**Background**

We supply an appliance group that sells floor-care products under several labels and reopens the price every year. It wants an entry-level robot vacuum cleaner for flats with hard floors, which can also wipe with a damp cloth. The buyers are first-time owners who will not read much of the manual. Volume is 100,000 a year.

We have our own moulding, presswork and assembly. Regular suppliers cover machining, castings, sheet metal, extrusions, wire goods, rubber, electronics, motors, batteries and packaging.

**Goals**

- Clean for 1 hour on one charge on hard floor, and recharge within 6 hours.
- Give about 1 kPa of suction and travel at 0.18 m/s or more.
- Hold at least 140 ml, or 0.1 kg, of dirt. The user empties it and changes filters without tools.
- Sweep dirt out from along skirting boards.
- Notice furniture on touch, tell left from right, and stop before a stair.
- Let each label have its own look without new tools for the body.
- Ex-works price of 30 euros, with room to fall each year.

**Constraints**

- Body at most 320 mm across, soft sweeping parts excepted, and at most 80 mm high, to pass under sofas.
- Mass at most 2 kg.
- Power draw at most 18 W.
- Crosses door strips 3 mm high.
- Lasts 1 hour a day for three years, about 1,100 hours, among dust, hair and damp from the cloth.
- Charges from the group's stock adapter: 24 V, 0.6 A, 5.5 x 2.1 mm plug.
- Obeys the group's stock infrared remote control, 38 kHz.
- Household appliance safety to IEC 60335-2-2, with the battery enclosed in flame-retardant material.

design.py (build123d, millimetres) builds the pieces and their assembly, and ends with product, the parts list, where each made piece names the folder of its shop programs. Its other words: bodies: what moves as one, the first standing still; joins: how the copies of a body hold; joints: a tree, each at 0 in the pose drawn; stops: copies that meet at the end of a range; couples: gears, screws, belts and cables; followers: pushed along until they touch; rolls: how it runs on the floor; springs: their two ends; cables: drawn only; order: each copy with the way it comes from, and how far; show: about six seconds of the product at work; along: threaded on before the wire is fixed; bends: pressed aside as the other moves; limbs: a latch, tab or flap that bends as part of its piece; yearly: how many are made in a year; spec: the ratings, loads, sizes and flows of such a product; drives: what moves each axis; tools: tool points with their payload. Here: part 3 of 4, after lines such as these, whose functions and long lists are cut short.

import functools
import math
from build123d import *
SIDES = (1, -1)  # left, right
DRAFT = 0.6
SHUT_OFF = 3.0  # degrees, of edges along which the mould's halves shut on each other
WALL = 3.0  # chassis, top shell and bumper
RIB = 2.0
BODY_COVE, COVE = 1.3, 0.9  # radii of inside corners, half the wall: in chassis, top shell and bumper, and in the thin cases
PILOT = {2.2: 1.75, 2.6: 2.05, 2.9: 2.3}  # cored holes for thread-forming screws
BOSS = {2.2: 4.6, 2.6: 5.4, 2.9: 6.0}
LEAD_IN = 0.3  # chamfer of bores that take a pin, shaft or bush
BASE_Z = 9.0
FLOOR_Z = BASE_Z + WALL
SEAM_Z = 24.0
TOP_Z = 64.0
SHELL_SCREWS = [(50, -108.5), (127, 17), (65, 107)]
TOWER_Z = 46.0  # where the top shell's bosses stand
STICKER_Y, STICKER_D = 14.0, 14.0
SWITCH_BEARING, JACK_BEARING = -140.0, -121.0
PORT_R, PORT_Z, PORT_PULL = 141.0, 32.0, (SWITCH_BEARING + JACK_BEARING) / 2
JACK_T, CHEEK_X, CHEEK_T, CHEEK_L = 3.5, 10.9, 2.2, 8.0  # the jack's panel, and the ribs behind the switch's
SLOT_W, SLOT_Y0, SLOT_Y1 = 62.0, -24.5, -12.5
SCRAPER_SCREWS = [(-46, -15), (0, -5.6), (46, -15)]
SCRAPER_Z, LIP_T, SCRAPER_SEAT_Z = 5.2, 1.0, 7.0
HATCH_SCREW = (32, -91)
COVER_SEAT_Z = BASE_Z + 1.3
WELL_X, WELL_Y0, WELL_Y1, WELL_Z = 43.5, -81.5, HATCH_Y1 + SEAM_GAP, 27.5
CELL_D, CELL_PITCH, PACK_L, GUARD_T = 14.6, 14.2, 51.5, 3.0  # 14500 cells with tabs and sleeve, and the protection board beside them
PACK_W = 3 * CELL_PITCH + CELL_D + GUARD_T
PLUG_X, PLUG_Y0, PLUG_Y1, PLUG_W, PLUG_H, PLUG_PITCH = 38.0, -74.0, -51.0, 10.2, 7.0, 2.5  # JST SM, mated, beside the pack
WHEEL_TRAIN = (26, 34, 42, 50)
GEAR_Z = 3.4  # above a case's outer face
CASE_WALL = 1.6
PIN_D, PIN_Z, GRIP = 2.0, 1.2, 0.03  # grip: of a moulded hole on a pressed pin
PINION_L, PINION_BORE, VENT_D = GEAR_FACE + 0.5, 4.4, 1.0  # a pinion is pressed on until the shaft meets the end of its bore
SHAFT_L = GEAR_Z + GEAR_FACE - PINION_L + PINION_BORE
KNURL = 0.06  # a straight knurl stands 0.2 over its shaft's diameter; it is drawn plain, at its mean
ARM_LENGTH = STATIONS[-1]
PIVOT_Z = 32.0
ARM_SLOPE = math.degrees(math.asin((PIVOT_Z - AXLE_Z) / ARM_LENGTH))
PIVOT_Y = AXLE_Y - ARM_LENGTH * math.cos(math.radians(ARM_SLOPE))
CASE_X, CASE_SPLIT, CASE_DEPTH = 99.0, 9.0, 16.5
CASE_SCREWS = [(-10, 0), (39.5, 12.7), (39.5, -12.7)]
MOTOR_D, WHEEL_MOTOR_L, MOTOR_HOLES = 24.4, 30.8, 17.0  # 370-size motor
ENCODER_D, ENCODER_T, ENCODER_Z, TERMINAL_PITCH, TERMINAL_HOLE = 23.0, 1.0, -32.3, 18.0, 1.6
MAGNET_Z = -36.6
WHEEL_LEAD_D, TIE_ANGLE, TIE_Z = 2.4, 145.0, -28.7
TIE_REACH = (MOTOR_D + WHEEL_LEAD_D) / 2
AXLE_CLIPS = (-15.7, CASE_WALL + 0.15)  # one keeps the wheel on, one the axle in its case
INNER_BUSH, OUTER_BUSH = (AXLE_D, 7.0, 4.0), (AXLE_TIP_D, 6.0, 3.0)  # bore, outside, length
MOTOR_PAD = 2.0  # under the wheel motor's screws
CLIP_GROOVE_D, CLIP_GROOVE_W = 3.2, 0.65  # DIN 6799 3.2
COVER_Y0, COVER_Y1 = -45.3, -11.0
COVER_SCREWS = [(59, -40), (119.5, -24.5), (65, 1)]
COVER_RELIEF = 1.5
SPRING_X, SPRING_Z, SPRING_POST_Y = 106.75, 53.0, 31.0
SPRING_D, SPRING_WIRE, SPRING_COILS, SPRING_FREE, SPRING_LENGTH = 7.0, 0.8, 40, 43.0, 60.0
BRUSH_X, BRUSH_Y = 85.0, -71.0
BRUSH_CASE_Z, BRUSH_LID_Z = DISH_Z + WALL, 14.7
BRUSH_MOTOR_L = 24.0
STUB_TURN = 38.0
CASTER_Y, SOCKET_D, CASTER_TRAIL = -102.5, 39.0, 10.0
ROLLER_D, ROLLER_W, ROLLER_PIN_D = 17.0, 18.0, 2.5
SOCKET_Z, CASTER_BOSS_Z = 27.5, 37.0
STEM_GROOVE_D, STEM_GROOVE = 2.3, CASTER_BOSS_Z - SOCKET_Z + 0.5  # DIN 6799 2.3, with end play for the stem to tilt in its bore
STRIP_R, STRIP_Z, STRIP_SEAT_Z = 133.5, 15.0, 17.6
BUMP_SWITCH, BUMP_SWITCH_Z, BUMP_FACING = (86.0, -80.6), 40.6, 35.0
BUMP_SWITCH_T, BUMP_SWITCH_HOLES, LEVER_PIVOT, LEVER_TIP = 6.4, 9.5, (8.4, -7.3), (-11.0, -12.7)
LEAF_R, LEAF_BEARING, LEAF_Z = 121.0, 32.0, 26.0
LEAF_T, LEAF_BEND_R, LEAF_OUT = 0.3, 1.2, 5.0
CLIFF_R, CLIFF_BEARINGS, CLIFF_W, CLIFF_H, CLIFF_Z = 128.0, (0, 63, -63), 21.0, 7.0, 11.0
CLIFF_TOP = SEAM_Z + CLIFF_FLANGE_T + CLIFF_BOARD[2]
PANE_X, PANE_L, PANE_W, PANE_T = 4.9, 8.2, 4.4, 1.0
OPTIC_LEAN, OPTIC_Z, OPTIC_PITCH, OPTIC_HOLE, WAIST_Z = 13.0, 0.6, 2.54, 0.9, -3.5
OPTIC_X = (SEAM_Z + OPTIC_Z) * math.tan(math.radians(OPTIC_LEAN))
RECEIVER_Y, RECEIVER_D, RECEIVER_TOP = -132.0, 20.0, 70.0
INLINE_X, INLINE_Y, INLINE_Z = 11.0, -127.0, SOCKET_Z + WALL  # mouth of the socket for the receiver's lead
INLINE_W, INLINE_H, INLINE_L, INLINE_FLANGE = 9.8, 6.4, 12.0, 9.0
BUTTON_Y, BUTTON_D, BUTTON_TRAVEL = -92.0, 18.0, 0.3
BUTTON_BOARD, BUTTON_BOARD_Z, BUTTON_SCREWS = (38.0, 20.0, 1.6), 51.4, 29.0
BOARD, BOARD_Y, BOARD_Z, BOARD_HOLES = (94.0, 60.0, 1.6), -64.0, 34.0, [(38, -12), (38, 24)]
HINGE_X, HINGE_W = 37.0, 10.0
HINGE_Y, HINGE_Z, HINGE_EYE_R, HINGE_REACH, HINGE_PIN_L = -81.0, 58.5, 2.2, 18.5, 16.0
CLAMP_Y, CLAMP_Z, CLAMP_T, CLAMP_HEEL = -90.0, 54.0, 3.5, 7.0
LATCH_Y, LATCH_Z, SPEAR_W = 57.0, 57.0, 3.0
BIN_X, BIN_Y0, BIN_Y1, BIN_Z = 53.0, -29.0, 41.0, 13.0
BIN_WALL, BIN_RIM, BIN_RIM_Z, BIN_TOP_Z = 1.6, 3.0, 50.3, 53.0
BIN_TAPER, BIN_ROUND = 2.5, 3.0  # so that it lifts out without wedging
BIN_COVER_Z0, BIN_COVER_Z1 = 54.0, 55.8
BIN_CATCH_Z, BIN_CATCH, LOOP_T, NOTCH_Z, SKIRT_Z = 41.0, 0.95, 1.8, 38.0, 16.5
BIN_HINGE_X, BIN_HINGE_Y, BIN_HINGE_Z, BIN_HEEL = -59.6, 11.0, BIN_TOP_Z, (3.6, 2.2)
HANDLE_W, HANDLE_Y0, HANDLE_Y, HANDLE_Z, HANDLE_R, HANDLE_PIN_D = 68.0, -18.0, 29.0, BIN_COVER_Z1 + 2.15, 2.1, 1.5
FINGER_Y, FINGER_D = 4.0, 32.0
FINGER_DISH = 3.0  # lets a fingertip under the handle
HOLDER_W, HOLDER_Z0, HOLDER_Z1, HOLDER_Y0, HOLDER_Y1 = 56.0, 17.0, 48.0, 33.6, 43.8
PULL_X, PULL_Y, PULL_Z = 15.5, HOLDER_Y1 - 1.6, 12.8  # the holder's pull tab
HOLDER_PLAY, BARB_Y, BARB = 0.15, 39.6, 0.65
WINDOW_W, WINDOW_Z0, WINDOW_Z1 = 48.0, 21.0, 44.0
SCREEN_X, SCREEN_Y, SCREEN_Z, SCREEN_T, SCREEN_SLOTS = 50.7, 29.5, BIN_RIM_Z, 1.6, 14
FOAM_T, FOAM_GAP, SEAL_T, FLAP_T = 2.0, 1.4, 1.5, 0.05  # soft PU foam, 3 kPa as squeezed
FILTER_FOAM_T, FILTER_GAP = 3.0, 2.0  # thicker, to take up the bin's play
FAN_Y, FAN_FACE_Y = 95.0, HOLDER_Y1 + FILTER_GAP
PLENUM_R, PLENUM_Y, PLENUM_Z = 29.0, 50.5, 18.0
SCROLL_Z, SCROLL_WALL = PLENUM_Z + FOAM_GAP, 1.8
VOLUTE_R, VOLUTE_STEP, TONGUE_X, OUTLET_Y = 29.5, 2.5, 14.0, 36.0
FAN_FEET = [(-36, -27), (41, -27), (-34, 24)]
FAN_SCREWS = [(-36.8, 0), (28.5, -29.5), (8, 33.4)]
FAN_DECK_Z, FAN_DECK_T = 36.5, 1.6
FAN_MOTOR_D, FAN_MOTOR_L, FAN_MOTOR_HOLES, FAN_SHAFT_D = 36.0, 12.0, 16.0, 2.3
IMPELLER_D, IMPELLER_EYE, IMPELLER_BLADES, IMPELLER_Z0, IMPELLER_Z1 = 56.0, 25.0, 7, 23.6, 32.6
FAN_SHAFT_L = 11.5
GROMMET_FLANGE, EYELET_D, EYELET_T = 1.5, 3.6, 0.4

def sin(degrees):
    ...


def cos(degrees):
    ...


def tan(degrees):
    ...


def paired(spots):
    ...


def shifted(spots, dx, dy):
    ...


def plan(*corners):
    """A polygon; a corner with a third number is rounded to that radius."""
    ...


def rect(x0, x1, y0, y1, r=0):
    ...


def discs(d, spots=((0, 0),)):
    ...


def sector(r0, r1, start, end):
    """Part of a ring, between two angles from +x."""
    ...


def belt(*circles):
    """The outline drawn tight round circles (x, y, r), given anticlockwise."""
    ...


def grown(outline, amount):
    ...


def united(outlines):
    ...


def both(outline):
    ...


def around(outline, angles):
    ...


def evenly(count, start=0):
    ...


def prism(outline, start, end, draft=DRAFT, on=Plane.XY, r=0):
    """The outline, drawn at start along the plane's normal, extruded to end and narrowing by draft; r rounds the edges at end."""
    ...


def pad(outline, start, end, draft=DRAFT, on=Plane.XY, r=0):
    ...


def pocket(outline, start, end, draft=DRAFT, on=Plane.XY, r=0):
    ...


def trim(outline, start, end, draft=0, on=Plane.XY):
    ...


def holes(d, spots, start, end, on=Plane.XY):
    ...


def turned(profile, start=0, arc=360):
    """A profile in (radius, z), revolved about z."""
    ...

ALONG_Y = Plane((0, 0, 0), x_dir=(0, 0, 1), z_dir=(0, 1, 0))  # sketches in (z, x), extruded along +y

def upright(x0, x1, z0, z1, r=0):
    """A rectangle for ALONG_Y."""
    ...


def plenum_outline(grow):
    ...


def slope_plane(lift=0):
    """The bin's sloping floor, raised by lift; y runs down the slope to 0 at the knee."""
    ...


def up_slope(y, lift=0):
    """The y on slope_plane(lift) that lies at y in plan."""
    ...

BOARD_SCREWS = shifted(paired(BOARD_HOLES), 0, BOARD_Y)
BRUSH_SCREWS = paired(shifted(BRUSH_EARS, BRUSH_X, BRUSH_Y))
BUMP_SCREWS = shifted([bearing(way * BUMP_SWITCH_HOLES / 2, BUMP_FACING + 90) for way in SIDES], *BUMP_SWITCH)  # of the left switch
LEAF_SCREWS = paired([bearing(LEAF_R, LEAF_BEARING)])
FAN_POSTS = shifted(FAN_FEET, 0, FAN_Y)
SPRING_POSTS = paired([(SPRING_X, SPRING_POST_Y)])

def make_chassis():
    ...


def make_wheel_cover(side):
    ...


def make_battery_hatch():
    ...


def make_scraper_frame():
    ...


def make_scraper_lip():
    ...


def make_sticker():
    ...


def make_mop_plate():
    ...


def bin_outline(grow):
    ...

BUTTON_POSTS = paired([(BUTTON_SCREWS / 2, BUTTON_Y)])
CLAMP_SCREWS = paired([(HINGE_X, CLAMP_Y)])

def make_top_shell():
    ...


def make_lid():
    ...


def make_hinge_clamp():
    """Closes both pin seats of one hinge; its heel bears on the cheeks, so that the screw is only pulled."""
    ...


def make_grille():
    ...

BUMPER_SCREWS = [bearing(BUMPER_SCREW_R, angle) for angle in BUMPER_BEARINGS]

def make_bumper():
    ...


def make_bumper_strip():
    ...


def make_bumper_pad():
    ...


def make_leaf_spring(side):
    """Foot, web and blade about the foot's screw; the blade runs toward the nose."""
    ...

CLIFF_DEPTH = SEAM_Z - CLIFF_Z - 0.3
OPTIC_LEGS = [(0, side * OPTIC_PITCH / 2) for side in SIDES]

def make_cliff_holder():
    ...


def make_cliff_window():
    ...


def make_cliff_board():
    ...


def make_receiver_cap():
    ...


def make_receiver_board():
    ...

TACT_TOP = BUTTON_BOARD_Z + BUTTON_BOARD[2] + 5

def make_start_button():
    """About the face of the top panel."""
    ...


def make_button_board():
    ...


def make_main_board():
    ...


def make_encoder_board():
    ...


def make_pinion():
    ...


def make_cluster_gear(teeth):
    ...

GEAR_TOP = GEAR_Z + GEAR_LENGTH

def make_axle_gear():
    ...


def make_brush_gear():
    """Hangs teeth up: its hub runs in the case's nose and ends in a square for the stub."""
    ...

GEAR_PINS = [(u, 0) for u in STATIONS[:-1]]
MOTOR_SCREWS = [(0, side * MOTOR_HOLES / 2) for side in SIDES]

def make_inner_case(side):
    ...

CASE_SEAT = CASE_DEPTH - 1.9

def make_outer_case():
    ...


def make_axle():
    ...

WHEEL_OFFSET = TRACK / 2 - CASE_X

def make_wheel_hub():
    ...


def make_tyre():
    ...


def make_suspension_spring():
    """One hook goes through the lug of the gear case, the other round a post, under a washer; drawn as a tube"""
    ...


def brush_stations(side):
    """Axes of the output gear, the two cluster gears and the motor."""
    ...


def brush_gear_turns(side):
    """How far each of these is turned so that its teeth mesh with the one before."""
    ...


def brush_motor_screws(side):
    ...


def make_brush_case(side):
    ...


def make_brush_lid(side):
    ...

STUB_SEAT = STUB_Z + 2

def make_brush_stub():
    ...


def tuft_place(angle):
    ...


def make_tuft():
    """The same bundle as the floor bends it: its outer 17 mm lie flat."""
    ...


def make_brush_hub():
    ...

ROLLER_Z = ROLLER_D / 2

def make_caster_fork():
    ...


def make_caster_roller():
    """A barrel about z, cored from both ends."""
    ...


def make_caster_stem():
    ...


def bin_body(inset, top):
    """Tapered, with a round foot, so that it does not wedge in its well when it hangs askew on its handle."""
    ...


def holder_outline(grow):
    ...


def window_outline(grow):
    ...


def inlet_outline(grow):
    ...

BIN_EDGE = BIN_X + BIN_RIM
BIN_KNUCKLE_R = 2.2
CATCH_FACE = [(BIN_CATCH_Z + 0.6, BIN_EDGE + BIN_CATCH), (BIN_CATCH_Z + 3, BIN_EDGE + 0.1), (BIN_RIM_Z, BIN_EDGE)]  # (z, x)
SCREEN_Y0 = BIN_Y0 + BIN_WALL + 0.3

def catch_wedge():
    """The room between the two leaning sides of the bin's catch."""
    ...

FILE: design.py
def make_bin():
    frame, floor = HOLDER_W / 2 + BIN_WALL + 0.2, BIN_Z + 1
    with BuildPart() as dust_bin:
        add(bin_body(0, BIN_RIM_Z))
        pad(bin_outline(BIN_RIM), BIN_RIM_Z, BIN_TOP_Z, 0)
        pad(rect(-frame, frame, BIN_Y1 - 3, HOLDER_Y1 - 0.3), BIN_RIM_Z, BIN_Z + 2.2)  # frame round the filter
        chamfer(dust_bin.edges().filter_by(Axis.X).sort_by_distance((0, HOLDER_Y1, BIN_Z + 2))[0], 0.5)  # leads past the gasket
        rib = plan((BIN_Y0 - 0.3, BIN_RIM_Z), (BIN_Y0 - 0.2, 42), (BIN_Y0 + 1.2, 35), (BIN_Y0 + 1.2, BIN_RIM_Z))
        for side in SIDES:
            pad(rib, side * 39, side * 41, 0, Plane.YZ)  # keep the bin against that gasket
        add(bin_body(BIN_WALL, BIN_TOP_Z + 1), mode=Mode.SUBTRACT)
        with BuildPart():
            pad(rect(-frame - 0.4, frame + 0.4, HOLDER_Y0 - BIN_WALL - 0.5, BIN_Y1 + 1), floor, HOLDER_Z1 + BIN_WALL)
            # seats of the coarse filter
            pad(both(rect(frame - 2, frame - 0.7, SCREEN_Y + 0.2, HOLDER_Y0 - 1)), floor, 22)
            pad(both(rect(20, 32, SCREEN_Y - SCREEN_T - 1.5, SCREEN_Y - SCREEN_T - 0.2)), floor, BIN_Z + 5)
            pad(both(rect(37, 38.6, BIN_Y0, BIN_Y0 + 4)), 28, SCREEN_Z - SCREEN_T)
            add(bin_body(BIN_WALL / 3, BIN_TOP_Z), mode=Mode.INTERSECT)
        pocket(holder_outline(0), HOLDER_Y1, HOLDER_Y0, DRAFT, ALONG_Y, r=BIN_WALL / 2)
        pocket(window_outline(0), HOLDER_Y0 + 1, HOLDER_Y0 - 3, 0, ALONG_Y)
        pocket(inlet_outline(0), BIN_Z, 32)
        # a slot, and the recess for the holder's tab, leave a bar that springs over the holder's barb
        half = PULL_X + 0.5
        pocket(rect(-half, half, BARB_Y - 2.6, BARB_Y + 0.5) + rect(-half, half, BARB_Y + 2.2, HOLDER_Y1 + 1), BIN_Z - 1, HOLDER_Z0 + 1)
        # hinge knuckles and catch
        knuckle = plan((BIN_RIM_Z, -BIN_EDGE + 1), (BIN_RIM_Z, BIN_HINGE_X - BIN_KNUCKLE_R - 0.1), (BIN_HINGE_Z + BIN_KNUCKLE_R, BIN_HINGE_X - BIN_KNUCKLE_R, 2),
                       (BIN_HINGE_Z + BIN_KNUCKLE_R, BIN_HINGE_X + 1.6, 1.5), (BIN_TOP_Z, -BIN_EDGE - 0.5), (BIN_TOP_Z, -BIN_EDGE + 1))
        for side in SIDES:
            pad(knuckle, BIN_HINGE_Y + side * 9, BIN_HINGE_Y + side * 14, 0, ALONG_Y)
        holes(PIN_D + 0.2, [(BIN_HINGE_Z, BIN_HINGE_X)], BIN_HINGE_Y - 15, BIN_HINGE_Y + 15, ALONG_Y)
        with BuildPart():
            pad(plan((BIN_RIM_Z, BIN_EDGE - 1.6), (BIN_CATCH_Z, BIN_EDGE - 1.45), (BIN_CATCH_Z, BIN_EDGE + BIN_CATCH), *CATCH_FACE), BIN_HINGE_Y - 6, BIN_HINGE_Y + 6, 0, ALONG_Y)
            add(catch_wedge(), mode=Mode.INTERSECT)
    return dust_bin.part


def handle_outline(grow):
    half = HANDLE_W / 2 + grow
    return plan((-half, HANDLE_Y + HANDLE_R + grow), (-half, HANDLE_Y0 - grow, half - 1), (half, HANDLE_Y0 - grow, half - 1), (half, HANDLE_Y + HANDLE_R + grow))


def latch_window():
    """Widens upward from the loop's bar."""
    return prism(rect(BIN_EDGE + 0.2, BIN_EDGE + 0.1 + LOOP_T, BIN_HINGE_Y - 5.4, BIN_HINGE_Y + 5.4), BIN_CATCH_Z - 0.05, BIN_COVER_Z1 + 1, -SHUT_OFF)


def make_bin_cover():
    heel_x, heel_z = BIN_HEEL
    with BuildPart() as cover:
        pad(bin_outline(BIN_RIM) + rect(BIN_X, BIN_EDGE + 6, BIN_HINGE_Y - 15, BIN_HINGE_Y + 15, 2) + rect(BIN_HINGE_X - heel_x, -BIN_X, BIN_HINGE_Y - 8.7, BIN_HINGE_Y + 8.7), BIN_COVER_Z0, BIN_COVER_Z1, 0)
        pad(rect(BIN_HINGE_X - heel_x, BIN_HINGE_X + BIN_KNUCKLE_R, BIN_HINGE_Y - 8.7, BIN_HINGE_Y + 8.7), BIN_COVER_Z0, BIN_HINGE_Z - heel_z)
        pad(rect(BIN_HINGE_X + 1, 10 - BIN_X, BIN_HINGE_Y - 8.5, BIN_HINGE_Y + 8.5, 2), BIN_COVER_Z1, BIN_COVER_Z1 + 1.2, 20)  # stiffens the root of the hinge
        holes(PIN_D - GRIP, [(BIN_HINGE_Z, BIN_HINGE_X)], BIN_HINGE_Y - 10, BIN_HINGE_Y + 10, ALONG_Y)
        pad(rect(BIN_EDGE + 0.15, BIN_EDGE + 0.15 + LOOP_T, BIN_HINGE_Y - 9.5, BIN_HINGE_Y + 9.5), BIN_COVER_Z0, BIN_CATCH_Z - 2)  # latch loop
        add(latch_window(), mode=Mode.SUBTRACT)
        # a dish lets a fingertip under the rim of the handle's hole
        pad(discs(FINGER_D + 7, [(0, FINGER_Y)]), BIN_COVER_Z0, BIN_COVER_Z0 - FINGER_DISH, 30, r=2 * COVE)
        pocket(discs(FINGER_D + 5, [(0, FINGER_Y)]), BIN_COVER_Z1 + 0.1, BIN_COVER_Z1 - FINGER_DISH, 30, r=COVE)
        fillet(cover.edges().sort_by_distance((0, FINGER_Y, BIN_COVER_Z0)).filter_by_position(Axis.Z, BIN_COVER_Z0 - 0.01, BIN_COVER_Z0 + 0.01)[0], COVE)
        pad((handle_outline(2) - handle_outline(0.6)) & rect(-50, 50, -50, HANDLE_Y - 4), BIN_COVER_Z1 - 0.5, BIN_COVER_Z1 + 1.2, 0)
        lug = plan((HANDLE_Y - 3.2, BIN_COVER_Z1 - 0.5), (HANDLE_Y + 3.2, BIN_COVER_Z1 - 0.5), (HANDLE_Y + 2, HANDLE_Z + 2, 1.6), (HANDLE_Y - 2, HANDLE_Z + 2, 1.6))
        for side in SIDES:
            pad(lug, side * (HANDLE_W / 2 + 0.3), side * (HANDLE_W / 2 + 3.3), 0, Plane.YZ)
        holes(HANDLE_PIN_D - 0.02, [(HANDLE_Y, HANDLE_Z)], -HANDLE_W, HANDLE_W, Plane.YZ)
    return cover.part


def make_bin_handle():
    low, half = HANDLE_Z - HANDLE_R, HANDLE_W / 2
    with BuildPart() as handle:
        pad(handle_outline(0) & rect(-50, 50, -50, HANDLE_Y), HANDLE_Z, low, 0)
        eye = discs(2 * HANDLE_R, [(HANDLE_Y, HANDLE_Z)]) + rect(HANDLE_Y, HANDLE_Y + HANDLE_R, HANDLE_Z, HANDLE_Z + HANDLE_R)  # its heel stops it upright
        for side in SIDES:
            pad(eye, side * half, side * (half - 7), 0, Plane.YZ)
            holes(HANDLE_PIN_D + 0.15, [(HANDLE_Y, HANDLE_Z)], side * (half + 1), side * (half - 5.2), Plane.YZ)
        pocket(discs(FINGER_D, [(0, FINGER_Y)]), low - 0.1, HANDLE_Z + 0.1, 25)  # widens downward, for the finger to hook
    return handle.part


def make_bin_seal():
    with BuildPart() as seal:
        pad(bin_outline(BIN_RIM - 0.5) - bin_outline(BIN_RIM - 4), 0, SEAL_T, 0)
    return seal.part


def make_duct_gasket():
    """Lies on the sloping mouth of the duct."""
    y0, y1 = up_slope(SLOT_Y0, -FOAM_GAP), up_slope(SLOT_Y1, -FOAM_GAP)
    with BuildPart() as gasket:
        pad(rect(-SLOT_W / 2 - 3.2, SLOT_W / 2 + 3.2, y0 - 3.2, y1 + 3.2, 3) - rect(-SLOT_W / 2, SLOT_W / 2, y0, y1, 1), 0, FOAM_T, 0)
    return gasket.part


FLAP_Y0, FLAP_ROOT, FLAP_Y1 = up_slope(SLOT_Y0 - 1, BIN_WALL), up_slope(SLOT_Y0 + 1.6, BIN_WALL), up_slope(SLOT_Y1 + 1.5, BIN_WALL)


def make_inlet_flap():
    """Keeps the dirt in; the draught lifts it."""
    with BuildPart() as flap:
        pad(rect(-SLOT_W / 2 - 1, SLOT_W / 2 + 1, FLAP_Y0, FLAP_Y1, 1), 0, FLAP_T, 0)
    return flap.part


SCREEN_PLACE = Pos(0, SCREEN_Y, SCREEN_Z) * Rot(-45, 0, 0)


def screen_section(outer, inner, extra=0):
    """The L between two depths under its outer face, standing on both its ends like a roof."""
    top, down = SCREEN_Y - SCREEN_Y0 + extra, SCREEN_Z - BIN_Z - BIN_WALL + extra
    return Rot(0, 0, 45) * plan((-top, -outer), (-outer, -outer, 8 - outer), (-outer, -down), (-inner, -down), (-inner, -inner, 8 - inner), (-top, -inner))


SCREEN_ENDS = (-(SCREEN_Y - SCREEN_Y0 - SCREEN_T) * sin(45), (SCREEN_Z - BIN_Z - BIN_WALL - SCREEN_T) * sin(45))


def grip_slot():
    return Rot(0, 0, 45) * belt((-37, 1.4, 0.8), (-21, 1.4, 0.8))


def make_coarse_filter():
    pitch = 2 * (SCREEN_X - 5.2) / SCREEN_SLOTS
    grip = Rot(0, 0, 45) * (plan((-45.5, -1), (-40, BIN_COVER_Z0 - SCREEN_Z - 0.1, 1), (-18, BIN_COVER_Z0 - SCREEN_Z - 0.1, 1), (-14, -1)))
    with BuildPart() as screen:
        pad(screen_section(0, SCREEN_T, 5), -SCREEN_X - 1, SCREEN_X + 1, 0, Plane.YZ)
        half = [(SCREEN_X, SCREEN_ENDS[0], 3.5), (SCREEN_X, 2), (SCREEN_X - (SCREEN_Z - BIN_Z - BIN_WALL) * tan(BIN_TAPER), SCREEN_ENDS[1], 1.5)]
        trim(plan(*half, *[(-x, *rest) for x, *rest in reversed(half)]), -60, 10)
        with BuildSketch(mode=Mode.PRIVATE) as windows:
            with GridLocations(pitch, 0, SCREEN_SLOTS, 1):
                add(rect(-2.1, 2.1, SCREEN_ENDS[0] + 4, -8.4) + rect(-2.1, 2.1, -6.2, SCREEN_ENDS[1] - 4.5))
        pocket(windows.sketch, -60, 10, 0)
        with BuildPart():  # finger grips, on which the cover bears
            pad(grip, -SCREEN_X, SCREEN_X, 0, Plane.YZ)
            trim(both(rect(SCREEN_X - 3.7, SCREEN_X - 1.6, -40, 0)), -34, 0, 0.8)
            pocket(grip_slot(), -SCREEN_X, SCREEN_X, 0, Plane.YZ)
    return screen.part


def make_filter_mesh():
    with BuildPart() as mesh:
        pad(screen_section(SCREEN_T, SCREEN_T + 0.15, -4), -SCREEN_X + 4, SCREEN_X - 4, 0, Plane.YZ)
    return mesh.part


def barb_window():
    """Through this slit in the pull tab the mould reaches the back of the barb."""
    low = HOLDER_Z0 + HOLDER_PLAY
    return prism(upright(-4.3, 4.3, low - BARB - 0.4, low + 0.15), HOLDER_Y1 + 0.5, BARB_Y, DRAFT, ALONG_Y)


def make_filter_holder():
    low = HOLDER_Z0 + HOLDER_PLAY
    with BuildPart() as holder:
        for end in (HOLDER_Y0, HOLDER_Y1):
            pad(holder_outline(-HOLDER_PLAY), PULL_Y, end, DRAFT, ALONG_Y)
        ends = holder.edges().group_by(Axis.Y)
        chamfer(ends[0] + ends[-1], 0.5)
        pad(plan((low + 1, -PULL_X), (low + 1, PULL_X), (PULL_Z, PULL_X - 4, 1.5), (PULL_Z, 4 - PULL_X, 1.5)), PULL_Y, HOLDER_Y1, DRAFT, ALONG_Y)  # pull tab
        pocket(plan((PULL_Y + 0.6, PULL_Z - 0.1), (HOLDER_Y1 + 0.1, PULL_Z - 0.1), (HOLDER_Y1 + 0.1, PULL_Z + 2.2)), -PULL_X, PULL_X, 0, Plane.YZ)  # leads past the gasket
        add(barb_window(), mode=Mode.SUBTRACT)
        pad(plan((BARB_Y - 1.5, low + 0.2), (BARB_Y, low - BARB), (BARB_Y + BARB + 0.2, low + 0.2)), -4, 4, 0, Plane.YZ)
        pocket(holder_outline(-1.5), HOLDER_Y0 - 0.1, PULL_Y, DRAFT, ALONG_Y)
        pocket(window_outline(0), HOLDER_Y0, HOLDER_Y1 + 1, 0, ALONG_Y)
    return holder.part


def make_pleated_filter():
    half, pleats, y0, y1 = HOLDER_W / 2 - 2, 16, HOLDER_Y0 + FOAM_GAP, PULL_Y
    folds = [(half * (k / pleats - 1), y1 - 1 if k % 2 else y0 + 0.1) for k in range(2 * pleats + 1)]
    with BuildPart() as pack:
        pad(plan(*folds, *shifted(folds, 0, 0.9)[::-1]), HOLDER_Z0 + 2, HOLDER_Z1 - 2, 0)
        pad(holder_outline(-1.7) - upright(0.2 - half, half - 0.2, HOLDER_Z0 + 2.2, HOLDER_Z1 - 2.2), y0, y1, 0, ALONG_Y)  # card frame
    return pack.part


def make_filter_seal():
    """Comes on the pleated filter's frame, and seals it to the bin's wall."""
    with BuildPart() as seal:
        pad(holder_outline(-1.7) - window_outline(0), 0, FOAM_T, 0)
    return seal.part


def make_filter_gasket():
    with BuildPart() as gasket:
        pad(window_outline(3.4) - window_outline(0), 0, FILTER_FOAM_T, 0)
    return gasket.part


# ---- fan, about its axis

def volute_outline(grow, outlet):
    """Four arcs of rising radius, and the straight outlet toward the rear."""
    a, r = VOLUTE_STEP / 2, VOLUTE_R + grow
    tongue = math.degrees(math.acos((TONGUE_X - grow + a) / r))
    with BuildSketch() as sketch:
        with BuildLine():
            first = CenterArc((-a, a), r, tongue, 90 - tongue)
            for k, centre in enumerate([(-a, -a), (a, -a), (a, a)], 1):
                last = CenterArc(centre, r + k * VOLUTE_STEP, 90 * k, 90)
            Polyline(last @ 1, ((last @ 1).X, outlet), ((first @ 0).X, outlet), first @ 0)
        make_face()
    return sketch.sketch


FAN_FACE = FAN_FACE_Y - FAN_Y


def scroll_outlines():
    """Volute, inlet throat with its flange, and screw bosses."""
    half = WINDOW_W / 2
    return [volute_outline(SCROLL_WALL, OUTLET_Y), rect(-half - 2.2, half + 2.2, FAN_FACE + 1, -15) + rect(-half - 4, half + 4, FAN_FACE, FAN_FACE + 2.2), discs(BOSS[2.2] + 0.6, FAN_SCREWS)]

def make_scroll():
    half = WINDOW_W / 2
    with BuildPart() as scroll:
        for outline in scroll_outlines():
            pad(outline, SCROLL_Z, WINDOW_Z1)
        pad(united(belt((x, y, 5.2), (x * 0.65, y * 0.65, 5.2)) for x, y in FAN_FEET) + (plenum_outline(3) & rect(-50, 50, FAN_FACE + 1, 50)), SCROLL_Z, WINDOW_Z0, 0)
        pad(rect(-half - 4, half + 4, FAN_FACE, FAN_FACE + 1.7), SCROLL_Z + 0.5, WINDOW_Z0 - 3.6, 0)
        pocket(volute_outline(0.1, OUTLET_Y + 2), WINDOW_Z1 + 0.1, WINDOW_Z0, r=COVE)
        throat = rect(-half - 0.2, half + 0.2, FAN_FACE - 2, -15) - volute_outline(SCROLL_WALL - 0.2, OUTLET_Y)
        pocket(throat, WINDOW_Z1 + 0.1, WINDOW_Z0)
        pocket(rect(-half + 0.5, half - 0.5, PLENUM_Y - FAN_Y, -15) - volute_outline(SCROLL_WALL + 0.6, OUTLET_Y), SCROLL_Z - 1, WINDOW_Z0 + 1, 0)
        holes(IMPELLER_EYE + 3.8, [(0, 0)], SCROLL_Z - 1, WINDOW_Z0 + 1)
        pocket(discs(6, FAN_FEET) + united(belt((x, y, 2.6), (x * 1.2, y * 1.2, 2.6)) for x, y in FAN_FEET), SCROLL_Z - 1, WINDOW_Z0 + 1, 0)
        holes(PILOT[2.2], FAN_SCREWS, WINDOW_Z1 - 7, WINDOW_Z1 + 1)
        pocket(discs(2.6, FAN_SCREWS), SCROLL_Z - 1, WINDOW_Z1 - 8.2)
    return scroll.part


FAN_MOTOR_SCREWS = paired([(FAN_MOTOR_HOLES / 2, 0)])


def make_fan_cover():
    top, half = WINDOW_Z1 + FAN_DECK_T, WINDOW_W / 2
    with BuildPart() as cover:
        pad(united(scroll_outlines()), WINDOW_Z1, top, 0)
        pad(rect(-half - 4, half + 4, FAN_FACE + 0.25, FAN_FACE + 2), top - 0.5, WINDOW_Z1 + 3.6)
        pocket(rect(-half - 5, half + 5, FAN_FACE - 1, FAN_FACE + 0.24), WINDOW_Z1 - 1, top + 1, 0)
        # the motor's well, with round corners of even thickness
        pad(discs(IMPELLER_D), WINDOW_Z1, FAN_DECK_Z, 15, r=COVE + FAN_DECK_T)
        pocket(discs(IMPELLER_D - 2.3), top + 0.1, FAN_DECK_Z + FAN_DECK_T, 15, r=COVE)
        for z, r in ((WINDOW_Z1, COVE), (top, COVE + FAN_DECK_T)):
            fillet(cover.edges().sort_by_distance((0, 0, z)).filter_by_position(Axis.Z, z - 0.01, z + 0.01)[0], r)
        holes(8.1, [(0, 0)], 30, top)
        holes(2.2, FAN_MOTOR_SCREWS, 30, top)
        holes(2.4, FAN_SCREWS, 40, top + 1)
    return cover.part


def blade_outlines(grow):
    """Backward blades: 20 degrees at the inlet, 23 at the outlet."""
    return around(Pos(11.5, 0) * sector(21.75 - grow, 23.05 + grow, 81 - 2.5 * grow, 153 + 2.5 * grow), evenly(IMPELLER_BLADES))


def make_impeller():
    shaft_end = FAN_DECK_Z + FAN_DECK_T - FAN_SHAFT_L  # the impeller is pressed on until the shaft meets the end of its bore
    with BuildPart() as impeller:
        pad(discs(IMPELLER_D), IMPELLER_Z1, IMPELLER_Z1 + 1.6, 0)
        pad(discs(6), IMPELLER_Z1 + 1, shaft_end - 1, 3)
        pad(blade_outlines(0), IMPELLER_Z1 + 0.1, IMPELLER_Z0 - 0.4, 1)
        holes(FAN_SHAFT_D - GRIP, [(0, 0)], shaft_end, IMPELLER_Z1 + 3)
        holes(VENT_D, [(0, 0)], IMPELLER_Z0, IMPELLER_Z1)
        pocket(discs(FAN_SHAFT_D + 0.6), IMPELLER_Z1 + 1.7, IMPELLER_Z1 - 0.5, 10)  # lead-in
    return impeller.part


def make_impeller_shroud():
    eye = IMPELLER_EYE / 2
    with BuildPart() as shroud:
        add(turned(plan((eye, SCROLL_Z + 0.6), (eye + 1.2, SCROLL_Z + 0.6), (eye + 1.3, IMPELLER_Z0 - 1.5), (IMPELLER_D / 2, IMPELLER_Z0 - 1.5), (IMPELLER_D / 2, IMPELLER_Z0), (eye + 0.1, IMPELLER_Z0, 0.6))))
        pocket(blade_outlines(0), IMPELLER_Z0 + 1, IMPELLER_Z0 - 0.4, 0)  # weld grooves
    return shroud.part


def make_plenum_gasket():
    with BuildPart() as gasket:
        pad(grown(plenum_outline(1), 1.6) - grown(plenum_outline(1), -1.6), 0, FOAM_T, 0)
    return gasket.part


# ---- bought parts

def make_pan_screw(d, length, head_d, head_h, point):
    """Cross-recessed pan head; the shank points to -z."""
    r = head_d / 2
    with BuildPart() as screw:
        add(turned(plan((0, -length), (point[0], -length), (d / 2, point[1] - length), (d / 2, 0), (r, 0), (r, 0.55 * head_h), (0.65 * r, head_h), (0, head_h))))
        pocket(around(rect(-0.55 * r, 0.55 * r, -0.13 * r, 0.13 * r), (0, 90)), 0.45 * head_h, head_h + 1, 0)
    return screw.part


def make_tapping_screw(d, length):
    return make_pan_screw(d, length, 1.9 * d, 0.83 * d, (0.1 * d, 0.8 * d))


def make_machine_screw(d, length):
    return make_pan_screw(d, length, {2: 4, 3: 5.6}[d], 0.8 * d, (0.38 * d, 0.12 * d))


def make_dowel(d, length):
    with BuildPart() as dowel:
        pad(discs(d), 0, length, 0)
        chamfer(dowel.edges().filter_by(GeomType.CIRCLE), d / 10)
    return dowel.part


def make_knurled_pin(d, length, start, end):
    with BuildPart() as pin:
        add(make_dowel(d, length))
        pad(discs(d + KNURL), start, end, 0)
    return pin.part


def make_ring(bore, outside, length):
    with BuildPart() as ring:
        pad(discs(outside) - discs(bore), 0, length, 0)
    return ring.part


def make_bush(bore, outside, length):
    with BuildPart() as bush:
        add(make_ring(bore + 0.04, outside, length))
        chamfer(bush.edges().filter_by(GeomType.CIRCLE), LEAD_IN)
    return bush.part


def make_e_clip(groove, outside):
    with BuildPart() as clip:
        pad(discs(outside) - discs(groove) - rect(0, outside, -0.42 * groove, 0.42 * groove), 0, 0.6, 0)
    return clip.part


def make_motor_can(d, length, screws, thread, shaft, boss):
    """Front face at z = 0; the shaft comes out toward +z."""
    with BuildPart() as can:
        pad(discs(d), -length, 0, 0)
        chamfer(can.edges().filter_by(GeomType.CIRCLE), 0.6)
        pad(discs(boss), 0, 1.5, 0)
        pad(discs(10), -length, -length - 1.5, 0)
        pad(united(rect(-0.7, 0.7, y - 0.2, y + 0.2) for y in (TERMINAL_PITCH / 2, -TERMINAL_PITCH / 2)), -length, -length - 3, 0)
        holes(shaft + 0.06, [(0, 0)], -length - 2, 2)
        holes(thread, screws, -3.5, 1)
    return can.part


def make_motor_rotor(shaft, start, end):
    with BuildPart() as rotor:
        pad(discs(shaft), start, end, 0)
        chamfer(rotor.edges().group_by(Axis.Z)[-1], LEAD_IN)
        pad(discs(shaft + KNURL), end - PINION_BORE + 0.5, end - 0.5, 0)
    return rotor.part


def make_battery_pack():
    with BuildPart() as pack:
        first = (CELL_D - PACK_W) / 2
        pad(discs(CELL_D, [(0, first + k * CELL_PITCH) for k in range(4)]) + upright(first, PACK_W / 2, -6, 6, 1), -PACK_L / 2, PACK_L / 2, 0, ALONG_Y)
    return pack.part


PLUG_JOINT = PLUG_Y1 - 6


def make_battery_socket():
    with BuildPart() as socket:
        pad(rect(-PLUG_W / 2, PLUG_W / 2, PLUG_Y0, PLUG_JOINT), 0, PLUG_H, 0)
        pocket(rect(-4.2, 4.2, PLUG_JOINT - 7, PLUG_Y1), 1, PLUG_H - 1.6, 0)
    return socket.part


def make_battery_plug():
    with BuildPart() as plug:
        pad(rect(-4.1, 4.1, PLUG_JOINT - 6.9, PLUG_Y1), 1.1, PLUG_H - 1.7, 0)
        pad(rect(-PLUG_W / 2, PLUG_W / 2, PLUG_JOINT, PLUG_Y1), 0, PLUG_H, 0)
        pad(rect(-1.5, 1.5, PLUG_JOINT - 5, PLUG_Y1), PLUG_H, PLUG_H + 1, 0)  # latch
    return plug.part


def make_grommet():
    groove, bore = WINDOW_Z0 - SCROLL_Z, EYELET_D / 2
    with BuildPart() as grommet:
        add(turned(plan((bore, -GROMMET_FLANGE), (4.3, -GROMMET_FLANGE), (4.3, 0), (3, 0), (3, groove), (4.3, groove), (4.3, groove + GROMMET_FLANGE), (bore, groove + GROMMET_FLANGE))))
    return grommet.part


def make_eyelet():
    """About the top of its flange: the fan's screw clamps it to the post, and it limits the grommet's squeeze."""
    with BuildPart() as eyelet:
        pad(discs(6.5), -EYELET_T, 0, 0)
        pad(discs(EYELET_D), SCROLL_Z - WINDOW_Z0 - 2 * GROMMET_FLANGE, 0, 0)
        holes(EYELET_D - 2 * EYELET_T, [(0, 0)], -6, 1)
    return eyelet.part


def make_cable_tie():
    """Round a wheel motor's can and its lead."""
    r = MOTOR_D / 2
    with BuildPart() as tie:
        band = belt((0, 0, r + 1), (TIE_REACH, 0, WHEEL_LEAD_D / 2 + 1)) + around(rect(r, r + 4, -2, 2), [270 - TIE_ANGLE])
        pad(band - belt((0, 0, r), (TIE_REACH, 0, WHEEL_LEAD_D / 2)), -1.25, 1.25, 0)
    return tie.part


BUMP_TERMINALS = [(8, 6.4), (-0.8, 6.4), (-8, 6.4)]  # common, make, break


def make_microswitch():
    """Subminiature switch lying flat, about the middle of its two holes; the lever faces -y."""
    with BuildPart() as switch:
        pad(rect(-9.9, 9.9, LEVER_PIVOT[1], 2.9), -BUMP_SWITCH_T / 2, BUMP_SWITCH_T / 2, 0)
        pad(united(rect(x - 0.25, x + 0.25, 2, y) for x, y in BUMP_TERMINALS), -1.2, 1.2, 0)
        holes(2.35, paired([(BUMP_SWITCH_HOLES / 2, 0)]), -4, 4)
    return switch.part


def make_switch_lever():
    """Its end is curled like a roller."""
    (x, y), r = LEVER_TIP, 1.6
    with BuildPart() as lever:
        line = [LEVER_PIVOT, (LEVER_PIVOT[0] - 2, LEVER_PIVOT[1] - 0.5), (x + r - 0.3, y + r + 0.45)]
        pad(plan(*line, *shifted(line, 0, -0.3)[::-1]) + Pos(x, y + r + 0.05) * sector(r - 0.3, r, 180, 375), -1.8, 1.8, 0)
    return lever.part


def make_optic():
    """A 3 mm lamp or phototransistor, about the middle of its base; its legs are formed so that it leans toward -x."""
    with BuildPart() as optic:
        add(Rot(0, OPTIC_LEAN, 0) * turned(plan((0, 0), (1.9, 0), (1.9, -1), (1.5, -1), (1.5, -5.3, 1.4), (0, -5.3))))
        pad(united(rect(x - 0.25, x + 0.25, y - 0.25, y + 0.25) for x, y in OPTIC_LEGS), -0.5, CLIFF_TOP - SEAM_Z - OPTIC_Z + 0.8, 0)
    return optic.part


def make_inline_socket():
    """About the foot of its mouth, which faces -y."""
    with BuildPart() as socket:
        pad(rect(-INLINE_W / 2, INLINE_W / 2, 0, INLINE_L) + rect(-INLINE_W / 2 - 1.5, INLINE_W / 2 + 1.5, INLINE_FLANGE - 0.6, INLINE_FLANGE + 0.6), 0, INLINE_H, 0)
        pocket(rect(-4, 4, -1, 4.5), 0.9, 5.5, 0)
        pocket(rect(-1.6, 1.6, 1.5, 3.5), 5, INLINE_H + 1, 0)  # takes the plug's catch
    return socket.part


def make_inline_plug():
    with BuildPart() as plug:
        pad(rect(-3.9, 3.9, -2.4, 4.5), 0.95, 5.45, 0)
        pad(plan((1.55, 5.4), (3.2, 5.4), (1.55, 5.85)), -1.4, 1.4, 0, Plane.YZ)  # catch
    return plug.part


def make_key_switch():
    with BuildPart() as switch:
        pad(rect(-3, 3, -3, 3), 0, 3.5, 0)
        holes(3.6, [(0, 0)], 2 - BUTTON_TRAVEL, 4)
    return switch.part


def make_push_latch():
    """About the seat of its flange."""
    with BuildPart() as latch:
        pad(rect(-7, 7, -4.6, 4.6, 0.8), 0, 1, 0)
        pad(rect(-5, 5, -3.5, 3.5), 0, -8.5, 0)
        pad(plan((-RIB - 0.05, -5.6), (-RIB - 0.05, 5.6), (-6, 4.9), (-6, -4.9)), -1.5, 1.5, 0, ALONG_Y)  # barbs
        pocket(rect(-3.8, 3.8, -2.6, 2.6), -7, 2, 0)
    return latch.part


def make_latch_jaws():
    half = [(-7, 2.7), (-0.4, 2.7), (-0.4, 1.9), (-1.6, 1.15), (-2.05, 1.15), (-2.7, 1.95), (-6, 1.95)]
    with BuildPart() as jaws:
        pad(plan(*half, *[(z, -x) for z, x in reversed(half)]), -2.4, 2.4, 0, ALONG_Y)
    return jaws.part


def make_rocker_switch():
    # the rocker is drawn as one with its case, and without the springy barbs that hold it in the panel
    with BuildPart() as switch:
        pad(rect(-10.5, 10.5, -7.5, 7.5), 0, 2, 0)
        pad(rect(-9.5, 9.5, -6.35, 6.35), 0, -11, 0)
        pad(both(rect(3.1, 3.9, -2.4, 2.4)), -11, -17.1, 0)
        pad(plan((2, -8.3), (3.1, -8.3), (5.1, 8.3), (2, 8.3)), -5, 5, 0, ALONG_Y)
    return switch.part


def make_jack():
    with BuildPart() as jack:
        add(turned(plan((0, -13), (3.25, -13), (3.25, -8), (4, -8), (4, 0), (5, 0), (5, 2), (2.85, 2), (2.85, -7), (1, -7), (1, 0), (0, 0))))
    return jack.part


def make_jack_nut():
    with BuildPart() as nut:
        with BuildSketch():
            RegularPolygon(13 / 2, 6, major_radius=False)
            Circle(4, mode=Mode.SUBTRACT)
        extrude(amount=4)
    return nut.part


# ---- where things sit

def arm_place(side):
    return Plane((side * CASE_X, PIVOT_Y, PIVOT_Z), x_dir=(0, cos(ARM_SLOPE), -sin(ARM_SLOPE)), z_dir=(side, 0, 0)).location


def tie_place(side):
    return arm_place(side) * Pos(0, 0, TIE_Z) * Rot(90 - side * 90, 0, 0) * Rot(0, 0, TIE_ANGLE)


def brush_place(side):
    return Pos(side * BRUSH_X, BRUSH_Y, BRUSH_CASE_Z)


def brush_gear_place(side, station, z):
    return brush_place(side) * Pos(*brush_stations(side)[station], z) * Rot(0, 0, brush_gear_turns(side)[station])


def stub_place(side):
    return Pos(side * BRUSH_X, BRUSH_Y) * Rot(0, 0, side * STUB_TURN)


def cliff_place(angle, z):
    return Rot(0, 0, angle) * Pos(0, -CLIFF_R, z)


def port_place(angle, depth=0):
    return Rot(0, 0, angle) * Pos(0, depth - PORT_R + (PORT_Z - 17) * tan(DRAFT), PORT_Z) * Rot(90 - DRAFT, 0, 0)


def bump_switch_place(side):
    return Pos(side * BUMP_SWITCH[0], BUMP_SWITCH[1], BUMP_SWITCH_Z) * Rot(0, 0, side * BUMP_FACING) * Rot(0, 90 - side * 90, 0)


def leaf_place(side):
    return Rot(0, 0, side * LEAF_BEARING) * Pos(0, -LEAF_R, LEAF_Z) * Rot(0, 0, 180)


def point(place, *spot):
    return [round(v, 3) for v in (place * Pos(*spot)).position]


def named(name, first=1, last=None):
    return [f"{name}-{k}" for k in range(first, (last or first) + 1)]


FLIP = Rot(180, 0, 0)
FAN, CASTER, INLINE = Pos(0, FAN_Y), Pos(0, CASTER_Y), Pos(INLINE_X, INLINE_Y, INLINE_Z)
BRUSH_MOTOR_Z = BRUSH_LID_Z + CASE_WALL
FAN_MOTOR_Z = FAN_DECK_Z + FAN_DECK_T
SPRING_Y = SPRING_POST_Y + (BOSS[2.2] + SPRING_WIRE) / 2 - SPRING_LENGTH

if __name__ == "__main__":
    screw_22x65, screw_22x95 = make_tapping_screw(2.2, 6.5), make_tapping_screw(2.2, 9.5)
    screw_22x12, screw_22x5 = make_tapping_screw(2.2, 12), make_tapping_screw(2.2, 5)
    screw_26x8, screw_26x10 = make_tapping_screw(2.6, 8), make_tapping_screw(2.6, 10)
    screw_29x95, screw_m3, screw_m2 = make_tapping_screw(2.9, 9.5), make_machine_screw(3, 5), make_machine_screw(2, 4)
    gear_pin, pinion = make_dowel(PIN_D, 14), make_pinion()
    gear_26, gear_34, gear_42 = (make_cluster_gear(teeth) for teeth in WHEEL_TRAIN[:-1])
    wheel_can = make_motor_can(MOTOR_D, WHEEL_MOTOR_L, MOTOR_SCREWS, 3, PIN_D, 6.4)
    wheel_rotor = make_motor_rotor(PIN_D, MAGNET_Z, SHAFT_L)
    brush_can = make_motor_can(MOTOR_D, BRUSH_MOTOR_L, paired([(MOTOR_HOLES / 2, 0)]), 2, PIN_D, 6.4)
    brush_rotor = make_motor_rotor(PIN_D, -BRUSH_MOTOR_L, SHAFT_L)
    outer_case, axle_gear, axle, hub, tyre = make_outer_case(), make_axle_gear(), make_axle(), make_wheel_hub(), make_tyre()
    brush_gear, stub, brush_hub, tuft = make_brush_gear(), make_brush_stub(), make_brush_hub(), make_tuft()
    encoder, magnet, spring = make_encoder_board(), make_ring(PIN_D + 0.04, 10, 1.5), make_suspension_spring()
    inner_bush, outer_bush, axle_clip = make_bush(*INNER_BUSH), make_bush(*OUTER_BUSH), make_e_clip(CLIP_GROOVE_D, 7)
    cliff_holder, cliff_window, cliff_board, optic = make_cliff_holder(), make_cliff_window(), make_cliff_board(), make_optic()
    microswitch, lever = make_microswitch(), make_switch_lever()
    grommet, clamp, hinge_pin, handle_pin = make_grommet(), make_hinge_clamp(), make_dowel(PIN_D, HINGE_PIN_L), make_knurled_pin(HANDLE_PIN_D, 8, 5.3, 7.7)
    cable_tie, eyelet, washer = make_cable_tie(), make_eyelet(), make_ring(2.7, 6, 0.5)
    arms = [arm_place(side) for side in SIDES]
    wheels = [arm * Pos(ARM_LENGTH, 0, 0) for arm in arms]
    assembly = Compound(children=[
        Pos() * make_chassis(),  # Chassis-1
        Pos() * make_top_shell(),  # Top shell-1
        *[Pos(*spot, TOWER_Z - WALL) * FLIP * screw_29x95 for spot in paired(SHELL_SCREWS)],  # Shell screw
        Pos() * make_grille(),  # Grille-1
        Pos() * make_lid(),  # Lid-1
        *[Pos(side * HINGE_X - HINGE_PIN_L / 2, HINGE_Y, HINGE_Z) * Rot(0, 90, 0) * hinge_pin for side in SIDES],  # Hinge pin
        *[Pos(*spot, CLAMP_Z) * clamp for spot in CLAMP_SCREWS],  # Hinge clamp
        *[Pos(*spot, CLAMP_Z - CLAMP_T) * FLIP * screw_26x10 for spot in CLAMP_SCREWS],  # Hinge screw
        Pos(0, LATCH_Y, LATCH_Z) * make_push_latch(),  # Push latch-1
        Pos(0, LATCH_Y, LATCH_Z) * make_latch_jaws(),  # Latch jaws-1
        Pos(0, BUTTON_Y, TOP_Z) * make_start_button(),  # Start button-1
        Pos(0, BUTTON_Y, BUTTON_BOARD_Z) * make_button_board(),  # Button board-1
        Pos(0, BUTTON_Y, BUTTON_BOARD_Z + BUTTON_BOARD[2]) * make_key_switch(),  # Key switch-1
        Pos(0, BUTTON_Y, TACT_TOP - 3) * make_dowel(3.5, 3),  # Key plunger-1
        *[Pos(*spot, BUTTON_BOARD_Z) * FLIP * screw_22x65 for spot in BUTTON_POSTS],  # Button screw
        Pos() * make_bumper(),  # Bumper-1
        Pos() * make_bumper_strip(),  # Bumper strip-1
        Pos() * make_bumper_pad(),  # Bumper pad-1
        *[Pos(*spot, STRIP_SEAT_Z) * FLIP * screw_22x95 for spot in BUMPER_SCREWS],  # Bumper screw
        Pos(0, RECEIVER_Y, TOP_Z) * make_receiver_board(),  # Receiver board-1
        Pos(0, RECEIVER_Y, TOP_Z) * make_receiver_cap(),  # Receiver cap-1
        INLINE * make_inline_socket(),  # Receiver socket-1
        INLINE * make_inline_plug(),  # Receiver plug-1
        leaf_place(1) * make_leaf_spring(1),  # Left leaf spring-1
        leaf_place(-1) * make_leaf_spring(-1),  # Right leaf spring-1
        *[Pos(*spot, LEAF_Z + LEAF_T) * screw_22x65 for spot in LEAF_SCREWS],  # Leaf screw
        *[bump_switch_place(side) * microswitch for side in SIDES],  # Bumper switch
        *[bump_switch_place(side) * lever for side in SIDES],  # Switch lever
        *[Pos(*spot, BUMP_SWITCH_Z + BUMP_SWITCH_T / 2) * screw_22x12 for spot in paired(BUMP_SCREWS)],  # Switch screw
        *[cliff_place(angle, SEAM_Z) * cliff_holder for angle in CLIFF_BEARINGS],  # Cliff holder
        *[cliff_place(angle, SEAM_Z - CLIFF_DEPTH) * Pos(side * PANE_X, 0) * cliff_window for angle in CLIFF_BEARINGS for side in SIDES],  # Cliff window
        *[cliff_place(angle, SEAM_Z + OPTIC_Z) * Rot(0, 0, 180) * Pos(OPTIC_X, 0) * optic for angle in CLIFF_BEARINGS],  # Cliff lamp
        *[cliff_place(angle, SEAM_Z + OPTIC_Z) * Pos(OPTIC_X, 0) * optic for angle in CLIFF_BEARINGS],  # Cliff eye
        *[cliff_place(angle, CLIFF_TOP) * FLIP * cliff_board for angle in CLIFF_BEARINGS],  # Cliff board
        Pos(0, BOARD_Y, BOARD_Z) * make_main_board(),  # Main board-1
        *[Pos(*spot, BOARD_Z + BOARD[2]) * screw_26x8 for spot in BOARD_SCREWS],  # Board screw
        port_place(SWITCH_BEARING) * make_rocker_switch(),  # Power switch-1
        port_place(JACK_BEARING, RIB - JACK_T) * make_jack(),  # Charging jack-1
        port_place(JACK_BEARING, RIB - 0.2) * FLIP * make_jack_nut(),  # Jack nut-1
        Pos(0, (WELL_Y0 + WELL_Y1) / 2, FLOOR_Z + CELL_D / 2) * make_battery_pack(),  # Battery pack-1
        Pos(PLUG_X, 0, FLOOR_Z) * make_battery_plug(),  # Battery plug-1
        Pos(PLUG_X, 0, FLOOR_Z) * make_battery_socket(),  # Battery socket-1
        Pos() * make_battery_hatch(),  # Battery hatch-1
        *[Pos(*spot, COVER_SEAT_Z) * FLIP * screw_26x8 for spot in paired([HATCH_SCREW])],  # Hatch screw
        Pos() * make_scraper_lip(),  # Scraper lip-1
        Pos() * make_scraper_frame(),  # Scraper frame-1
        *[Pos(*spot, SCRAPER_SEAT_Z) * FLIP * screw_22x65 for spot in SCRAPER_SCREWS],  # Scraper screw
        Pos(0, STICKER_Y, BASE_Z) * FLIP * make_sticker(),  # Sticker-1
        Pos() * make_mop_plate(),  # Mop plate-1
        Pos() * make_wheel_cover(1),  # Left wheel cover-1
        Pos() * make_wheel_cover(-1),  # Right wheel cover-1
        *[Pos(*spot, COVER_SEAT_Z) * FLIP * screw_26x8 for spot in paired(COVER_SCREWS)],  # Cover screw
        arms[0] * make_inner_case(1),  # Left inner case-1
        arms[1] * make_inner_case(-1),  # Right inner case-1
        *[arm * outer_case for arm in arms],  # Outer case
        *[arm * Pos(*spot, CASE_SEAT) * screw_22x12 for arm in arms for spot in CASE_SCREWS],  # Case screw
        *[arm * wheel_can for arm in arms],  # Wheel motor
        *[arm * wheel_rotor for arm in arms],  # Wheel rotor
        *[arm * Pos(*spot, MOTOR_PAD) * screw_m3 for arm in arms for spot in MOTOR_SCREWS],  # Wheel motor screw
        *[arm * Pos(0, 0, ENCODER_Z) * Rot(0, 180, 0) * encoder for arm in arms],  # Encoder board
        *[arm * Pos(0, 0, MAGNET_Z) * magnet for arm in arms],  # Encoder magnet
        *[tie_place(side) * cable_tie for side in SIDES],  # Cable tie
        *[arm * Pos(0, 0, SHAFT_L - PINION_BORE) * pinion for arm in arms],  # Pinion
        *[arm * Pos(*spot, PIN_Z) * gear_pin for arm in arms for spot in GEAR_PINS],  # Gear pin
        *[arm * Pos(*GEAR_PINS[0], GEAR_Z) * gear_26 for arm in arms],  # Gear 26
        *[arm * Pos(*GEAR_PINS[1], GEAR_TOP) * FLIP * gear_34 for arm in arms],  # Gear 34
        *[arm * Pos(*GEAR_PINS[2], GEAR_Z) * gear_42 for arm in arms],  # Gear 42
        *[wheel * Pos(0, 0, GEAR_TOP) * FLIP * axle_gear for wheel in wheels],  # Axle gear
        *[wheel * axle for wheel in wheels],  # Axle
        *[wheel * Pos(0, 0, CASE_WALL - INNER_BUSH[2]) * inner_bush for wheel in wheels],  # Inner bush
        *[wheel * Pos(0, 0, GEAR_TOP + 0.2) * outer_bush for wheel in wheels],  # Outer bush
        *[wheel * Pos(0, 0, WHEEL_OFFSET) * hub for wheel in wheels],  # Wheel hub
        *[wheel * Pos(0, 0, WHEEL_OFFSET) * tyre for wheel in wheels],  # Tyre
        *[wheel * Pos(0, 0, z + 0.03) * axle_clip for z in AXLE_CLIPS for wheel in wheels],  # Axle clip
        *[Pos(side * SPRING_X, SPRING_Y, SPRING_Z) * Rot(-90, 0, 0) * spring for side in SIDES],  # Suspension spring
        *[Pos(*spot, SPRING_Z + 1) * washer for spot in SPRING_POSTS],  # Spring washer
        *[Pos(*spot, SPRING_Z + 1.5) * screw_22x5 for spot in SPRING_POSTS],  # Spring screw
        brush_place(1) * make_brush_case(1),  # Left brush case-1
        brush_place(-1) * make_brush_case(-1),  # Right brush case-1
        brush_place(1) * make_brush_lid(1),  # Left brush lid-1
        brush_place(-1) * make_brush_lid(-1),  # Right brush lid-1
        *[Pos(*spot, BRUSH_CASE_Z + BRUSH_MOTOR_Z) * screw_26x10 for spot in BRUSH_SCREWS],  # Brush case screw
        *[brush_place(side) * Pos(*brush_stations(side)[3], BRUSH_MOTOR_Z) * FLIP * brush_can for side in SIDES],  # Brush motor
        *[brush_gear_place(side, 3, BRUSH_MOTOR_Z) * FLIP * brush_rotor for side in SIDES],  # Brush rotor
        *[brush_place(side) * Pos(*spot, BRUSH_LID_Z) * FLIP * screw_m2 for side in SIDES for spot in brush_motor_screws(side)],  # Brush motor screw
        *[brush_gear_place(side, 3, BRUSH_MOTOR_Z - SHAFT_L + PINION_BORE) * FLIP * pinion for side in SIDES],  # Pinion
        *[brush_gear_place(side, station, PIN_Z) * gear_pin for side in SIDES for station in (1, 2)],  # Gear pin
        *[brush_gear_place(side, 2, GEAR_TOP) * FLIP * gear_34 for side in SIDES],  # Gear 34
        *[brush_gear_place(side, 1, GEAR_Z) * gear_42 for side in SIDES],  # Gear 42
        *[brush_gear_place(side, 0, GEAR_TOP) * FLIP * brush_gear for side in SIDES],  # Brush gear
        *[stub_place(side) * stub for side in SIDES],  # Brush stub
        *[stub_place(side) * Pos(0, 0, STUB_SEAT) * FLIP * screw_22x95 for side in SIDES],  # Stub screw
        *[stub_place(side) * Rot(0, 0, 90 + side * 90) * brush_hub for side in SIDES],  # Brush hub
        *[stub_place(side) * Rot(0, 0, 90 + side * 90) * tuft_place(angle) * tuft for side in SIDES for angle in evenly(3)],  # Bristle tuft
        CASTER * make_caster_fork(),  # Caster fork-1
        CASTER * Pos(0, 0, SOCKET_Z) * make_caster_stem(),  # Caster stem-1
        CASTER * Pos(0, 0, SOCKET_Z + STEM_GROOVE + 0.02) * make_e_clip(STEM_GROOVE_D, 6),  # Caster clip-1
        CASTER * Pos(0, -CASTER_TRAIL, ROLLER_Z) * Rot(0, 90, 0) * make_caster_roller(),  # Caster roller-1
        CASTER * Pos(-13, -CASTER_TRAIL, ROLLER_Z) * Rot(0, 90, 0) * make_knurled_pin(ROLLER_PIN_D, 26, 22.6, 25.5),  # Roller pin-1
        FAN * Pos(0, 0, PLENUM_Z) * make_plenum_gasket(),  # Plenum gasket-1
        FAN * make_scroll(),  # Scroll-1
        FAN * make_fan_cover(),  # Fan cover-1
        *[FAN * Pos(*spot, WINDOW_Z1 + FAN_DECK_T) * screw_22x65 for spot in FAN_SCREWS],  # Scroll screw
        *[Pos(*spot, SCROLL_Z) * grommet for spot in FAN_POSTS],  # Fan grommet
        *[Pos(*spot, WINDOW_Z0 + GROMMET_FLANGE) * eyelet for spot in FAN_POSTS],  # Fan eyelet
        *[Pos(*spot, WINDOW_Z0 + GROMMET_FLANGE) * screw_26x10 for spot in FAN_POSTS],  # Fan screw
        FAN * Pos(0, 0, FAN_MOTOR_Z) * FLIP * make_motor_can(FAN_MOTOR_D, FAN_MOTOR_L, FAN_MOTOR_SCREWS, 2, FAN_SHAFT_D, 8),  # Fan motor-1
        FAN * Pos(0, 0, FAN_MOTOR_Z) * FLIP * make_motor_rotor(FAN_SHAFT_D, -FAN_MOTOR_L, FAN_SHAFT_L),  # Fan rotor-1
        *[FAN * Pos(*spot, FAN_DECK_Z) * FLIP * screw_m2 for spot in FAN_MOTOR_SCREWS],  # Fan motor screw
        FAN * make_impeller(),  # Impeller-1
        FAN * make_impeller_shroud(),  # Impeller shroud-1
        ALONG_Y.location * Pos(0, 0, FAN_FACE_Y + 0.1 - FILTER_FOAM_T) * make_filter_gasket(),  # Filter gasket-1
        slope_plane(-FOAM_GAP).location * make_duct_gasket(),  # Duct gasket-1
        Pos() * make_bin(),  # Bin-1
        Pos(0, 0, BIN_TOP_Z) * make_bin_seal(),  # Bin seal-1
        slope_plane(BIN_WALL).location * make_inlet_flap(),  # Inlet flap-1
        SCREEN_PLACE * make_coarse_filter(),  # Coarse filter-1
        SCREEN_PLACE * make_filter_mesh(),  # Filter mesh-1
        Pos() * make_pleated_filter(),  # Pleated filter-1
        ALONG_Y.location * Pos(0, 0, HOLDER_Y0 + FOAM_GAP - FOAM_T) * make_filter_seal(),  # Filter seal-1
        Pos() * make_filter_holder(),  # Filter holder-1
        Pos() * make_bin_cover(),  # Bin cover-1
        Pos(BIN_HINGE_X, BIN_HINGE_Y - 14, BIN_HINGE_Z) * Rot(-90, 0, 0) * make_knurled_pin(PIN_D, 28, 9.5, 18.5),  # Bin pin-1
        Pos() * make_bin_handle(),  # Bin handle-1
        *[Pos(side * (HANDLE_W / 2 - 4.8), HANDLE_Y, HANDLE_Z) * Rot(0, side * 90, 0) * handle_pin for side in SIDES],  # Handle pin
    ])

# ---- the product

BLACK, GLOSS, WHITE, DARK_CLEAR = "#1b1b1b plastic", "#101010 plastic", "white plastic", "#2a2630 plastic"
UP, DOWN, AHEAD, ASTERN, LEFT, RIGHT = [0, 0, 1], [0, 0, -1], [0, -1, 0], [0, 1, 0], [1, 0, 0], [-1, 0, 0]

HANDS = [("left", 1, 1), ("right", -1, 2)]  # name, side, number of its copies


def made(name, material="ABS", finish=BLACK, **more):
    return {name: {"folder": name.lower().replace(" ", "_"), "material": material, "finish": finish, **more}}


def bought(what, *names, **more):
    return {name: {"bought": what, **more} for name in names}


def motor(what, can, rotor, grams, screws, d, pitch):
    threads = [{"male": False, "d": d, "pitch": pitch, "from": [x, y, 0], "to": [x, y, -3.5]} for x, y in screws]
    return {**bought(what, can, material="steel", finish="zinc steel", grams=grams[0], threads=threads), **bought(what, rotor, material="steel", finish="steel", grams=grams[1])}


def put(names, way, travel, **more):
    return {"put": [names] if isinstance(names, str) else names, "from": way, "travel": travel, **more}


def hinge(name, on, at, axis, **more):
    return {"name": name, "type": "hinge", "on": on, "moves": name, "at": list(at), "axis": axis, **more}


def lead(d, *stops, finish="black rubber"):
    """A cable through (body, point) stops; it leaves each toward the next."""
    spots = [Vector(spot) for _, spot in stops]
    ways = [((spots[min(k + 1, len(spots) - 1)] - spot).normalized() if k + 1 < len(spots) else Vector()) + ((spot - spots[k - 1]).normalized() if k else Vector()) for k, spot in enumerate(spots)]
    return {"d": d, "finish": finish, "through": [[body, list(spot), [round(v, 3) for v in way.normalized()]] for (body, spot), way in zip(stops, ways)]}


def fixed(*spots):
    return [("body", spot) for spot in spots]


# the arm drops until its gear case lies on the rear edge of the wheel cover
EDGE = (COVER_Y1 - PIVOT_Y, FLOOR_Z - COVER_RELIEF - PIVOT_Z)
